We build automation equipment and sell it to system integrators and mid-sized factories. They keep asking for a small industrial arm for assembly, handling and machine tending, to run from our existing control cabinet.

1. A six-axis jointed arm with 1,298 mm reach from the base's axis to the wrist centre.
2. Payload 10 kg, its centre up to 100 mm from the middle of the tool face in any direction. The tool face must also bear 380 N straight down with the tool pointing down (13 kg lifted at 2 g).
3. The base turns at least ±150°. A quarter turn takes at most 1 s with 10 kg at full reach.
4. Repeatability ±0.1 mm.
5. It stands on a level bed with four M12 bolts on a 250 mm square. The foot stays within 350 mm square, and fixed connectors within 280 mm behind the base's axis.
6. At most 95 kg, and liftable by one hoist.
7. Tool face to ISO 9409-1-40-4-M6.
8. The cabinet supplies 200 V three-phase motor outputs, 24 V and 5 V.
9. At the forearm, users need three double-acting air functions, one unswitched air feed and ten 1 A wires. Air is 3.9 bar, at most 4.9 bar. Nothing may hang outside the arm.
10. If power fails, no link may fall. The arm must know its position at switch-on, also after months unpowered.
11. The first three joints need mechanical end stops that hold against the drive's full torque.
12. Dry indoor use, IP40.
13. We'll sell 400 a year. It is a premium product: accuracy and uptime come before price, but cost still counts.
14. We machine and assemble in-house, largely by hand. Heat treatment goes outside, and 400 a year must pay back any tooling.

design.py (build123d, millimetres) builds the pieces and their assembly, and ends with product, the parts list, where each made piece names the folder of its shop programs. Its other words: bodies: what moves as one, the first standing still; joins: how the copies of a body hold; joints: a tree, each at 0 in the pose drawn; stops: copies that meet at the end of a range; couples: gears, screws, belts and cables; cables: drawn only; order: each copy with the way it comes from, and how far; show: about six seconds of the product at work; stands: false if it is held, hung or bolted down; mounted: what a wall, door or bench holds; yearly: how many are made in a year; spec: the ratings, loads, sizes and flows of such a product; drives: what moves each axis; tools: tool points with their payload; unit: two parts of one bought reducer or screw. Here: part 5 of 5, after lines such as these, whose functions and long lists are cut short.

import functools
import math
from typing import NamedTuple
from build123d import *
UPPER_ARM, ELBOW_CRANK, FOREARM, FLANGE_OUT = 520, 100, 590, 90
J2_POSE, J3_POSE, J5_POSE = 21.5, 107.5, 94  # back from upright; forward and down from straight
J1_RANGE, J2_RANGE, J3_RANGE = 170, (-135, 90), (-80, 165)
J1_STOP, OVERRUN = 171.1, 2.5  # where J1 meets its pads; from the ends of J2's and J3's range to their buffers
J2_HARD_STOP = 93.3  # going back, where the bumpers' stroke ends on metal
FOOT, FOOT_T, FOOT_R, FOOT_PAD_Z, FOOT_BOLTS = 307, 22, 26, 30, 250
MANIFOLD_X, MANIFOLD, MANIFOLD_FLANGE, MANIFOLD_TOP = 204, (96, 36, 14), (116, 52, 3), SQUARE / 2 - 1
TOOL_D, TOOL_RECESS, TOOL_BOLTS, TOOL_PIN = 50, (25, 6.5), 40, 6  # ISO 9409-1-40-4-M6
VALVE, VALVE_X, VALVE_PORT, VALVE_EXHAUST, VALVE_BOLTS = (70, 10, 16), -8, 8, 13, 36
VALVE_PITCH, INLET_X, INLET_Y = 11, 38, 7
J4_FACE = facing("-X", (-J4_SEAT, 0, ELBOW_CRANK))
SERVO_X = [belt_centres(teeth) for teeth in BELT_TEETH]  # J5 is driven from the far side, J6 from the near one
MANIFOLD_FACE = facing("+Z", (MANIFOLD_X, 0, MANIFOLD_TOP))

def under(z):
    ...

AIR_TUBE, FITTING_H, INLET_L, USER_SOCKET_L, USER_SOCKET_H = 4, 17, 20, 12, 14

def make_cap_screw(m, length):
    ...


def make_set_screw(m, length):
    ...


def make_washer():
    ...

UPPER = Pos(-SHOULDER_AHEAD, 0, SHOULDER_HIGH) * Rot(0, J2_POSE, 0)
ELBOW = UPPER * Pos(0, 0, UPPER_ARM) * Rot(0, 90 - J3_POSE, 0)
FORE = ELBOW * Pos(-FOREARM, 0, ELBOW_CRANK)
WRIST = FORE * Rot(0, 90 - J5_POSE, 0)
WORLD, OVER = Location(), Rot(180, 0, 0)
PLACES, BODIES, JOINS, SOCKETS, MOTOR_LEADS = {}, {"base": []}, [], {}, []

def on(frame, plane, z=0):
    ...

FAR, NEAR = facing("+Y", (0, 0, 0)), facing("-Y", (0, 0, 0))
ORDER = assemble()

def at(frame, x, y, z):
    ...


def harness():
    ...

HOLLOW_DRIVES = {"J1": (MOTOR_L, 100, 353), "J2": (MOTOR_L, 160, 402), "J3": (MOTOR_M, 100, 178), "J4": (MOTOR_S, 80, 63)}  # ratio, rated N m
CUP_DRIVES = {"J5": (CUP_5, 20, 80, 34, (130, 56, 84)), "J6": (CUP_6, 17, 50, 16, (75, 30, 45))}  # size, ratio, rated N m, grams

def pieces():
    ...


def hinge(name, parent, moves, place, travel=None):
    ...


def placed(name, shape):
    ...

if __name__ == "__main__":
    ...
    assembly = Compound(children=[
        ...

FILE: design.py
        *placed("Screw M4x35", make_cap_screw(4, 35)),  # Screw M4x35
        *placed("Screw M4x70", make_cap_screw(4, 70)),  # Screw M4x70
        *placed("Screw M5x8", make_cap_screw(5, 8)),  # Screw M5x8
        *placed("Screw M5x10", make_cap_screw(5, 10)),  # Screw M5x10
        *placed("Screw M5x14", make_cap_screw(5, 14)),  # Screw M5x14
        *placed("Screw M5x16", make_cap_screw(5, 16)),  # Screw M5x16
        *placed("Screw M5x20", make_cap_screw(5, 20)),  # Screw M5x20
        *placed("Screw M5x35", make_cap_screw(5, 35)),  # Screw M5x35
        *placed("Screw M6x25", make_cap_screw(6, 25)),  # Screw M6x25
        *placed("Screw M6x30", make_cap_screw(6, 30)),  # Screw M6x30
        *placed("Screw M6x45", make_cap_screw(6, 45)),  # Screw M6x45
        *placed("Screw M8x20", make_cap_screw(8, 20)),  # Screw M8x20
        *placed("Screw M8x25", make_cap_screw(8, 25)),  # Screw M8x25
        *placed("Screw M8x30", make_cap_screw(8, 30)),  # Screw M8x30
        *placed("Set screw M3x3", make_set_screw(3, 3)),  # Set screw M3x3
        *placed("Set screw M3x4", make_set_screw(3, 4)),  # Set screw M3x4
        *placed("Set screw M3x5", make_set_screw(3, 5)),  # Set screw M3x5
        *placed("Set screw M3x6", make_set_screw(3, 6)),  # Set screw M3x6
        *placed("Washer M4", make_washer()),  # Washer M4
    ])

J1_AXIS, J2_AXIS, J3_AXIS = WORLD, on(UPPER, FAR), on(ELBOW, FAR)
J4_AXIS, J5_AXIS, J6_AXIS = on(ELBOW, J4_FACE), on(FORE, FAR), on(WRIST, under(-FLANGE_OUT))
J2_TRAVEL, J3_TRAVEL = [end - J2_POSE for end in J2_RANGE], [J3_POSE - end for end in J3_RANGE[::-1]]
product = {
    "name": "Six-axis industrial arm, 1298 mm reach",
    "yearly": 400,
    "pieces": pieces(),
    "bodies": BODIES,
    "joins": JOINS,  # the drives' screws are class 12.9, and every screw in metal goes in with thread locker, which is not listed
    "joints": [hinge("J1", "base", "turret", J1_AXIS, [-J1_RANGE, J1_RANGE]),
               hinge("J2", "turret", "upper arm", J2_AXIS, J2_TRAVEL),
               hinge("J3", "upper arm", "elbow", J3_AXIS, J3_TRAVEL),
               hinge("J4", "elbow", "forearm", J4_AXIS, [-185, 185]),
               hinge("J5", "forearm", "wrist", J5_AXIS, [J5_POSE - 120, J5_POSE + 120]),
               hinge("J6", "wrist", "flange", J6_AXIS, [-360, 360]),
               hinge("J1 rotor", "base", "J1 rotor", J1_AXIS), hinge("J2 rotor", "turret", "J2 rotor", J2_AXIS),
               hinge("J3 rotor", "elbow", "J3 rotor", J3_AXIS), hinge("J4 rotor", "elbow", "J4 rotor", J4_AXIS),
               hinge("J5 input", "forearm", "J5 input", J5_AXIS), hinge("J5 motor", "forearm", "J5 motor", J5_AXIS * Pos(SERVO_X[0], 0, 0)),
               hinge("J6 input", "wrist", "J6 input", J6_AXIS), hinge("cross shaft", "wrist", "cross shaft", on(FORE, NEAR)),
               hinge("J6 motor", "forearm", "J6 motor", on(FORE, NEAR) * Pos(SERVO_X[1], 0, 0))],
    "stops": [{"joint": "J1", "at": -J1_STOP, "between": ["Turret-1", "Stop pad-2"]}, {"joint": "J1", "at": J1_STOP, "between": ["Turret-1", "Stop pad-1"]},
              {"joint": "J2", "at": J2_TRAVEL[0] - OVERRUN, "between": ["Buffer size 45-1", "Stop dog size 45-1"]},
              {"joint": "J2", "at": J2_TRAVEL[1] + OVERRUN, "between": ["Upper arm-1", "Bumper-1"]},
              {"joint": "J2", "at": J2_HARD_STOP - J2_POSE, "between": ["Upper arm-1", "Stop dog size 45-1"]},
              {"joint": "J3", "at": J3_TRAVEL[0] - OVERRUN, "between": ["Stop dog size 32-1", "Buffer size 32-2"]},
              {"joint": "J3", "at": J3_TRAVEL[1] + OVERRUN, "between": ["Stop dog size 32-1", "Buffer size 32-1"]}],
    "couples": [*[{"follows": f"{joint} rotor", "drive": joint, "ratio": ratio if joint == "J3" else -ratio, "unit": True,  # J3's reducer rides on the link that it turns
                   "between": [f"{joint} reducer input-1", f"{joint} reducer output-1"]} for joint, (_, ratio, _) in HOLLOW_DRIVES.items()],
                *[{"follows": f"{joint} input", "drive": joint, "ratio": -ratio, "unit": True,
                   "between": [f"{joint} wave generator-1", f"{joint} flexspline-1"]} for joint, (_, _, ratio, _, _) in CUP_DRIVES.items()],
                {"follows": "J5 motor", "drive": "J5 input", "between": ["Pulley 20 teeth-1", "Pulley 30 teeth-1"], "belt": "J5 belt-1"},
                {"follows": "cross shaft", "drive": "J6 input", "ratio": -1, "between": ["Mitre gear-1", "Mitre gear-2"]},
                # the cross shaft also turns with J5, so this motor turns 1.5 times J5's angle more, which the controller adds
                {"follows": "J6 motor", "drive": "cross shaft", "between": ["Pulley 20 teeth-2", "Pulley 30 teeth-2"], "belt": "J6 belt-1"}],
    "drives": [{"joint": "J1", "by": ["Stator size 45-1", "Rotor size 45-1"], "rated": 300, "peak": 755, "speed": 150, "brake": False},
               {"joint": "J2", "by": ["Stator size 45-2", "Rotor size 45-2"], "rated": 402, "peak": 882, "speed": 130, "brake": True},
               {"joint": "J3", "by": ["Stator size 32-1", "Rotor size 32-1"], "rated": 168, "peak": 433, "speed": 170, "brake": True},
               {"joint": "J4", "by": ["Stator size 25-1", "Rotor size 25-1"], "rated": 34, "peak": 74, "speed": 260, "brake": True},
               {"joint": "J5", "by": ["Servo case-1", "Servo rotor-1"], "rated": 27, "peak": 74, "speed": 260, "brake": True},
               {"joint": "J6", "by": ["Servo case-2", "Servo rotor-2"], "rated": 16, "peak": 34, "speed": 420, "brake": True, "with": "J5"}],
    "tools": [{"on": "Tool flange-1", "at": list(J6_AXIS.position), "payload_kg": 10}],

    # Supply, all from the controller's cabinet; its stop circuit opens two contactors and drops the 24 V of the brakes.
    #   200 V three-phase from six amplifiers: J1, J2 8 A (24 A peak); J3 4.5 A (14 A); J4 2.2 A (limited to 5 A, for its plug); J5, J6 0.9 A (2.8 A).
    #   24 V 3 A for the five brakes, one output each; 5 V 1 A for the encoders, fused on the junction board.
    #   3.6 V for their turn count from three lithium cells on the panel, each through 220 ohms and a diode on that board.
    #   24 V 0.2 A for the six valve coils, through the user socket.
    # Main socket: its 7 large contacts take the phases of J1 and J2 and the earth; its 28 small ones 12 phases, 5 brake pairs and 6 more earths.
    # Motor Jn: amplifier n, cable "Jn power" (three phases, and earth on J5 and J6: 1.5 mm2 to J1 and J2, 0.75 to J3, 0.3 beyond); on J1 to J4 the stator's own lead goes on from the socket.
    # Brakes J2 to J6: brake output n, a pair in "Jn power", which leaves it behind the motor's plug for the brake's own.
    # Encoder Jn: serial input n, 16 ways of the encoder socket to the junction board, then "Jn encoder" (5 V, 0 V, cell, data pair).
    # Valves: six outputs and a common in "valves". Ten free wires of 1 A in "user". "air 1" feeds the valves, and "air 2" the seventh outlet.
    # Earth: two wires of 2.5 mm2 from the main socket's large earth contact, to the panel's M5 screw and to the base's own, with slack for the panel to come out;
    #   and 1.5 mm2 each to turret, upper arm, elbow housing and forearm. The motors of J1 to J4 are bolted metal to metal on these castings.
    # Air leaves the valves by the manifold's grooves, and the arm by the gaps of its covers.
    "cables": harness(),  # the blue ones are air tubes
    "order": ORDER,
    "show": [{"move": {"J1": 40, "J2": -60, "J3": 45, "J5": 19}, "seconds": 1.3},
             {"move": {"J2": -30, "J3": 40, "J5": -6, "J6": 90}, "seconds": 0.8},
             {"move": {"J1": -135, "J2": -45, "J3": 25, "J4": 90, "J5": 40, "J6": -180}, "seconds": 1.8},
             {"move": {"J2": -70, "J3": 70, "J4": 0, "J5": 94, "J6": 180}, "seconds": 1.1},
             {"move": {"J1": 0, "J2": 0, "J3": 0, "J4": 0, "J5": 0, "J6": 0}, "seconds": 1.4}],
    # The zero marks line up at J1 0, J2 upright, J3 90 forward, J4 0, J5 90 down and J6 90.
    # It is lifted by two M10 eyebolts in the shoulder drum, with J2 leaning back and J3 folded.
    "stands": False,
    "mounted": ["Base-1"],
    "spec": {"grams": 82000, "volts": 200, "ip": 40,
             "loads": [{"on": "Tool flange-1", "newtons": 380, "way": [0, 0, -1]}, {"in": "Manifold-1", "bar": 4.9}],  # 13 kg lifted at 2 g; the most air pressure allowed
             "mates": [["Tool flange-1", f"PCD {TOOL_BOLTS}"], ["Base-1", f"holes {FOOT_BOLTS}"]],
             "flows": [{"of": "air", "bar": 3.9, "bore": 2, "in": list(at(on(FORE, MANIFOLD_FACE), INLET_X, y, -MANIFOLD[2] - FITTING_H + 2)), "out": list(at(on(FORE, MANIFOLD_FACE), *out))}
                       for y, out in ((INLET_Y, (VALVE_X, 0, -MANIFOLD[2] - 2)), (-INLET_Y, (INLET_X, -INLET_Y, -3)))]},
}
